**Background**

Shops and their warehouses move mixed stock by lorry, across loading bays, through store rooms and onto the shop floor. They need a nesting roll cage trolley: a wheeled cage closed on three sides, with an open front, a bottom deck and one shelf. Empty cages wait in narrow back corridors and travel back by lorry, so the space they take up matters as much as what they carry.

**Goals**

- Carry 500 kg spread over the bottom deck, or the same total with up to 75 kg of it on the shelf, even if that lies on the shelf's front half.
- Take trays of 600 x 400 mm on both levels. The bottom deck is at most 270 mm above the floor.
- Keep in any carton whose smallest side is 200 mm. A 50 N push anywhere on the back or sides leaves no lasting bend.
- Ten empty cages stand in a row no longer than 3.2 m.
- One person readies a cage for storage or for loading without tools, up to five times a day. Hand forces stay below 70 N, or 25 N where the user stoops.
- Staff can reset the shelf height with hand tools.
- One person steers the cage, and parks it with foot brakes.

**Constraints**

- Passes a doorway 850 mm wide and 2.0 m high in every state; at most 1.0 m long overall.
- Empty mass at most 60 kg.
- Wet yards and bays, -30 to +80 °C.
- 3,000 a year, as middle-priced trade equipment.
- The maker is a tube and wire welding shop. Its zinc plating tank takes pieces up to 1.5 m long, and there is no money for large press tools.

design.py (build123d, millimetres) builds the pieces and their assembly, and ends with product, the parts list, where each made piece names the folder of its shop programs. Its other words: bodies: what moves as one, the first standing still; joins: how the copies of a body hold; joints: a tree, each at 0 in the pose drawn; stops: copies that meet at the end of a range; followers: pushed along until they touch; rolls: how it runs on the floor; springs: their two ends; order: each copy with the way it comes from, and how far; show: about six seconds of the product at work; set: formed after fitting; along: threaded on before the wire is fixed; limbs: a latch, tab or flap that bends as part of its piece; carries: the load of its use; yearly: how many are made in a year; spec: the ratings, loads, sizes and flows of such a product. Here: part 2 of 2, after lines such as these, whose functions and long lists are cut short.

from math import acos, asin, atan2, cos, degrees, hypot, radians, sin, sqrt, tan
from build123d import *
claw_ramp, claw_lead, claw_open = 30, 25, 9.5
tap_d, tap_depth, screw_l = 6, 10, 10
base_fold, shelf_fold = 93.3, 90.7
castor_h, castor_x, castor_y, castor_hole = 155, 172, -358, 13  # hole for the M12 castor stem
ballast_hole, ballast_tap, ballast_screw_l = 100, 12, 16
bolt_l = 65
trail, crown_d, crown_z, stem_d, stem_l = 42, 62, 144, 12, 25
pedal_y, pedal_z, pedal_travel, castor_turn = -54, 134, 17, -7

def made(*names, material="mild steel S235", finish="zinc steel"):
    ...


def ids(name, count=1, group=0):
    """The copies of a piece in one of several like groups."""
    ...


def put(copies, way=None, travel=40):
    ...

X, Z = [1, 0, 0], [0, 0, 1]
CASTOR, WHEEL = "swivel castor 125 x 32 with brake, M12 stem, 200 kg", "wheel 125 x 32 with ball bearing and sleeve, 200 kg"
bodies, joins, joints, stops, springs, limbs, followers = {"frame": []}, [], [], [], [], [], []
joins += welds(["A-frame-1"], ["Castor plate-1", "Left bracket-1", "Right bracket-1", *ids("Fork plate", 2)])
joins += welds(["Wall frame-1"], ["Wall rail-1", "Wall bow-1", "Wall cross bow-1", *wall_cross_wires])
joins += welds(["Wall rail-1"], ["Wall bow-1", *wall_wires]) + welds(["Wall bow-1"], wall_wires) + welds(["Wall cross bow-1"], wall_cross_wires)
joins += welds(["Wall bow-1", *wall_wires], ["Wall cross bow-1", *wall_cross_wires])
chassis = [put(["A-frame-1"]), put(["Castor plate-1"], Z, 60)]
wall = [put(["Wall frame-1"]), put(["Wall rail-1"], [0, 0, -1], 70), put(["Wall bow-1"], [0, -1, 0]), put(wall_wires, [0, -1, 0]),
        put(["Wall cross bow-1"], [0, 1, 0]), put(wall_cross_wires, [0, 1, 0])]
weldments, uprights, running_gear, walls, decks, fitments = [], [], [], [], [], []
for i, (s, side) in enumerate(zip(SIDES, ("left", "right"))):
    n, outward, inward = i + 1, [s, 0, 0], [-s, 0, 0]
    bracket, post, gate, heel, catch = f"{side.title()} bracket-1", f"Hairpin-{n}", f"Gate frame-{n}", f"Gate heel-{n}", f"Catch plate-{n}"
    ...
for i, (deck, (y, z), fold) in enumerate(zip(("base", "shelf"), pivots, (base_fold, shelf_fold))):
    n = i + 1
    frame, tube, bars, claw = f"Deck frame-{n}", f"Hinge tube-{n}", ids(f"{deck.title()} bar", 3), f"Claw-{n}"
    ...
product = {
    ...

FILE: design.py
    "pieces": {
        **made("A-frame", "Castor plate", "Ballast bar", "Fork plate", "Bridge", "Catch plate", "Fork stay",
               "Hairpin", "Label plate", "Shelf plate", "Wall frame", "Wall rail", "Wall spacer",
               "Gate frame", "Gate foot", "Gate heel", "Collar", "Rest", "Lock lug",
               "Deck frame", "Hinge tube", "Lock peg", "Base pad", "Base rod", "Shelf rod", "Shelf spacer"),
        **made("Left bracket", "Right bracket", "Base bar", "Shelf bar", material="structural steel S355"),
        **made("Tie", "Wall bow", "Wall wire", "Wall cross bow", "Wall cross wire", "Gate bow", "Gate wire", "Gate cross bow", "Gate cross wire",
               "Deck bow", "Edge wire", material="structural steel S355"),
        **made("Support pin", material="cold-heading steel C10C"),
        **made("Clamp", material="PA6-GF30", finish="black plastic"),
        **made("Clamp block", material="PA6", finish="black plastic"),
        **made("Spacer", material="PA6", finish="grey plastic"),
        **made("Left spring", "Right spring", "Claw", material="spring steel"),
        "Screw, thread lock": {"bought": f"ISO4017 M6x{screw_l}"},
        "Ballast screw, thread lock": {"bought": f"ISO4017 M6x{ballast_screw_l}"},
        "Wall bolt": {"bought": f"ISO4017 M6x{bolt_l}"},
        "Wall nut": {"bought": "ISO7040 M6"},
        "Fork bolt": {"bought": f"ISO4017 M8x{bolt_l}"},
        "Fork nut": {"bought": "ISO7040 M8"},
        "Castor nut": {"bought": "ISO7040 M12"},
        "Rivet": {"bought": "DIN 6791 semi-tubular rivet 5 x 35", "material": "steel", "finish": "zinc steel", "set": True},
        "Claw rivet": {"bought": "DIN 6791 semi-tubular rivet 5 x 26", "material": "steel", "finish": "zinc steel", "set": True},
        "Washer": {"bought": "ISO 7093 M6 large washer", "material": "steel", "finish": "zinc steel"},
        "Wheel sleeve": {"bought": WHEEL, "material": "steel", "finish": "zinc steel"},
        "Rear wheel": {"bought": WHEEL, "material": "PA6", "finish": "black plastic"},
        "Rear tyre": {"bought": WHEEL, "material": "rubber", "finish": "#a4a4ae rubber"},
        "Castor head": {"bought": CASTOR, "material": "steel", "finish": "zinc steel", "threads": [
            {"male": True, "d": stem_d, "pitch": 1.75, "from": [0, 0, castor_h], "to": [0, 0, castor_h + stem_l]}]},
        "Castor fork": {"bought": CASTOR, "material": "steel", "finish": "zinc steel"},
        "Castor pedal": {"bought": CASTOR, "material": "steel", "finish": "zinc steel"},
        "Castor wheel": {"bought": CASTOR, "material": "PA6", "finish": "black plastic"},
        "Castor tyre": {"bought": CASTOR, "material": "rubber", "finish": "#a4a4ae rubber"},
    },
    "bodies": bodies,
    "joins": joins,
    "joints": joints,
    "stops": stops + [{"joint": "base", "at": 0, "between": ["Base bar-3", "A-frame-1"]},
                      {"joint": "base", "at": base_fold, "between": ["Deck frame-1", "Rivet-2"]},
                      {"joint": "shelf", "at": 0, "between": ["Deck frame-2", "Support pin-1"]},
                      {"joint": "shelf", "at": shelf_fold, "between": ["Deck frame-2", "Rivet-3"]}],
    "springs": springs,
    "limbs": limbs,
    "followers": followers,
    "rolls": {"along": [0, 1, 0], "wheels": [["left wheel", "Rear tyre-1"], ["right wheel", "Rear tyre-2"],
                                             ["left castor wheel", "Castor tyre-1"], ["right castor wheel", "Castor tyre-2"]]},
    # All weldments get their zinc before the running gear goes on
    "order": [*weldments, {"group": "wall", "steps": wall}, *chassis, put(["Bridge-1"], Z, 60), *uprights, *running_gear,
              put(["Ballast bar-1"], Z, 60), put(ids("Ballast screw, thread lock", 2), [0, 0, -1], 30),
              put(["@wall"], [0, 1, 0], 60), *walls, *decks, put(ids("Claw", 2), X), put(ids("Claw rivet", 2), [0, 1, 0])],
    "show": [{"move": {"left swivel": -castor_turn, "right swivel": -castor_turn}, "seconds": 0.3}, {"move": {"roll": 300}, "seconds": 1},
             *[{"move": move, "seconds": seconds} for deck, up in (("shelf", 90), ("base", 93)) for move, seconds in (
                 ({f"{deck} claw": claw_open}, 0.1), ({deck: up}, 1), ({f"{deck} claw": 0}, 0.1))],
             {"move": {"left gate.turn": 94}, "seconds": 1.2}, {"move": {"right gate.turn": -88}, "seconds": 1.2}],
    "carries": [{"on": bodies["base"][:-4], "newtons": 4905}, {"on": bodies["shelf"], "newtons": 735}],
    "spec": {"celsius": [-30, 80], "size": [729, 818, 1770], "grams": 56000},
}
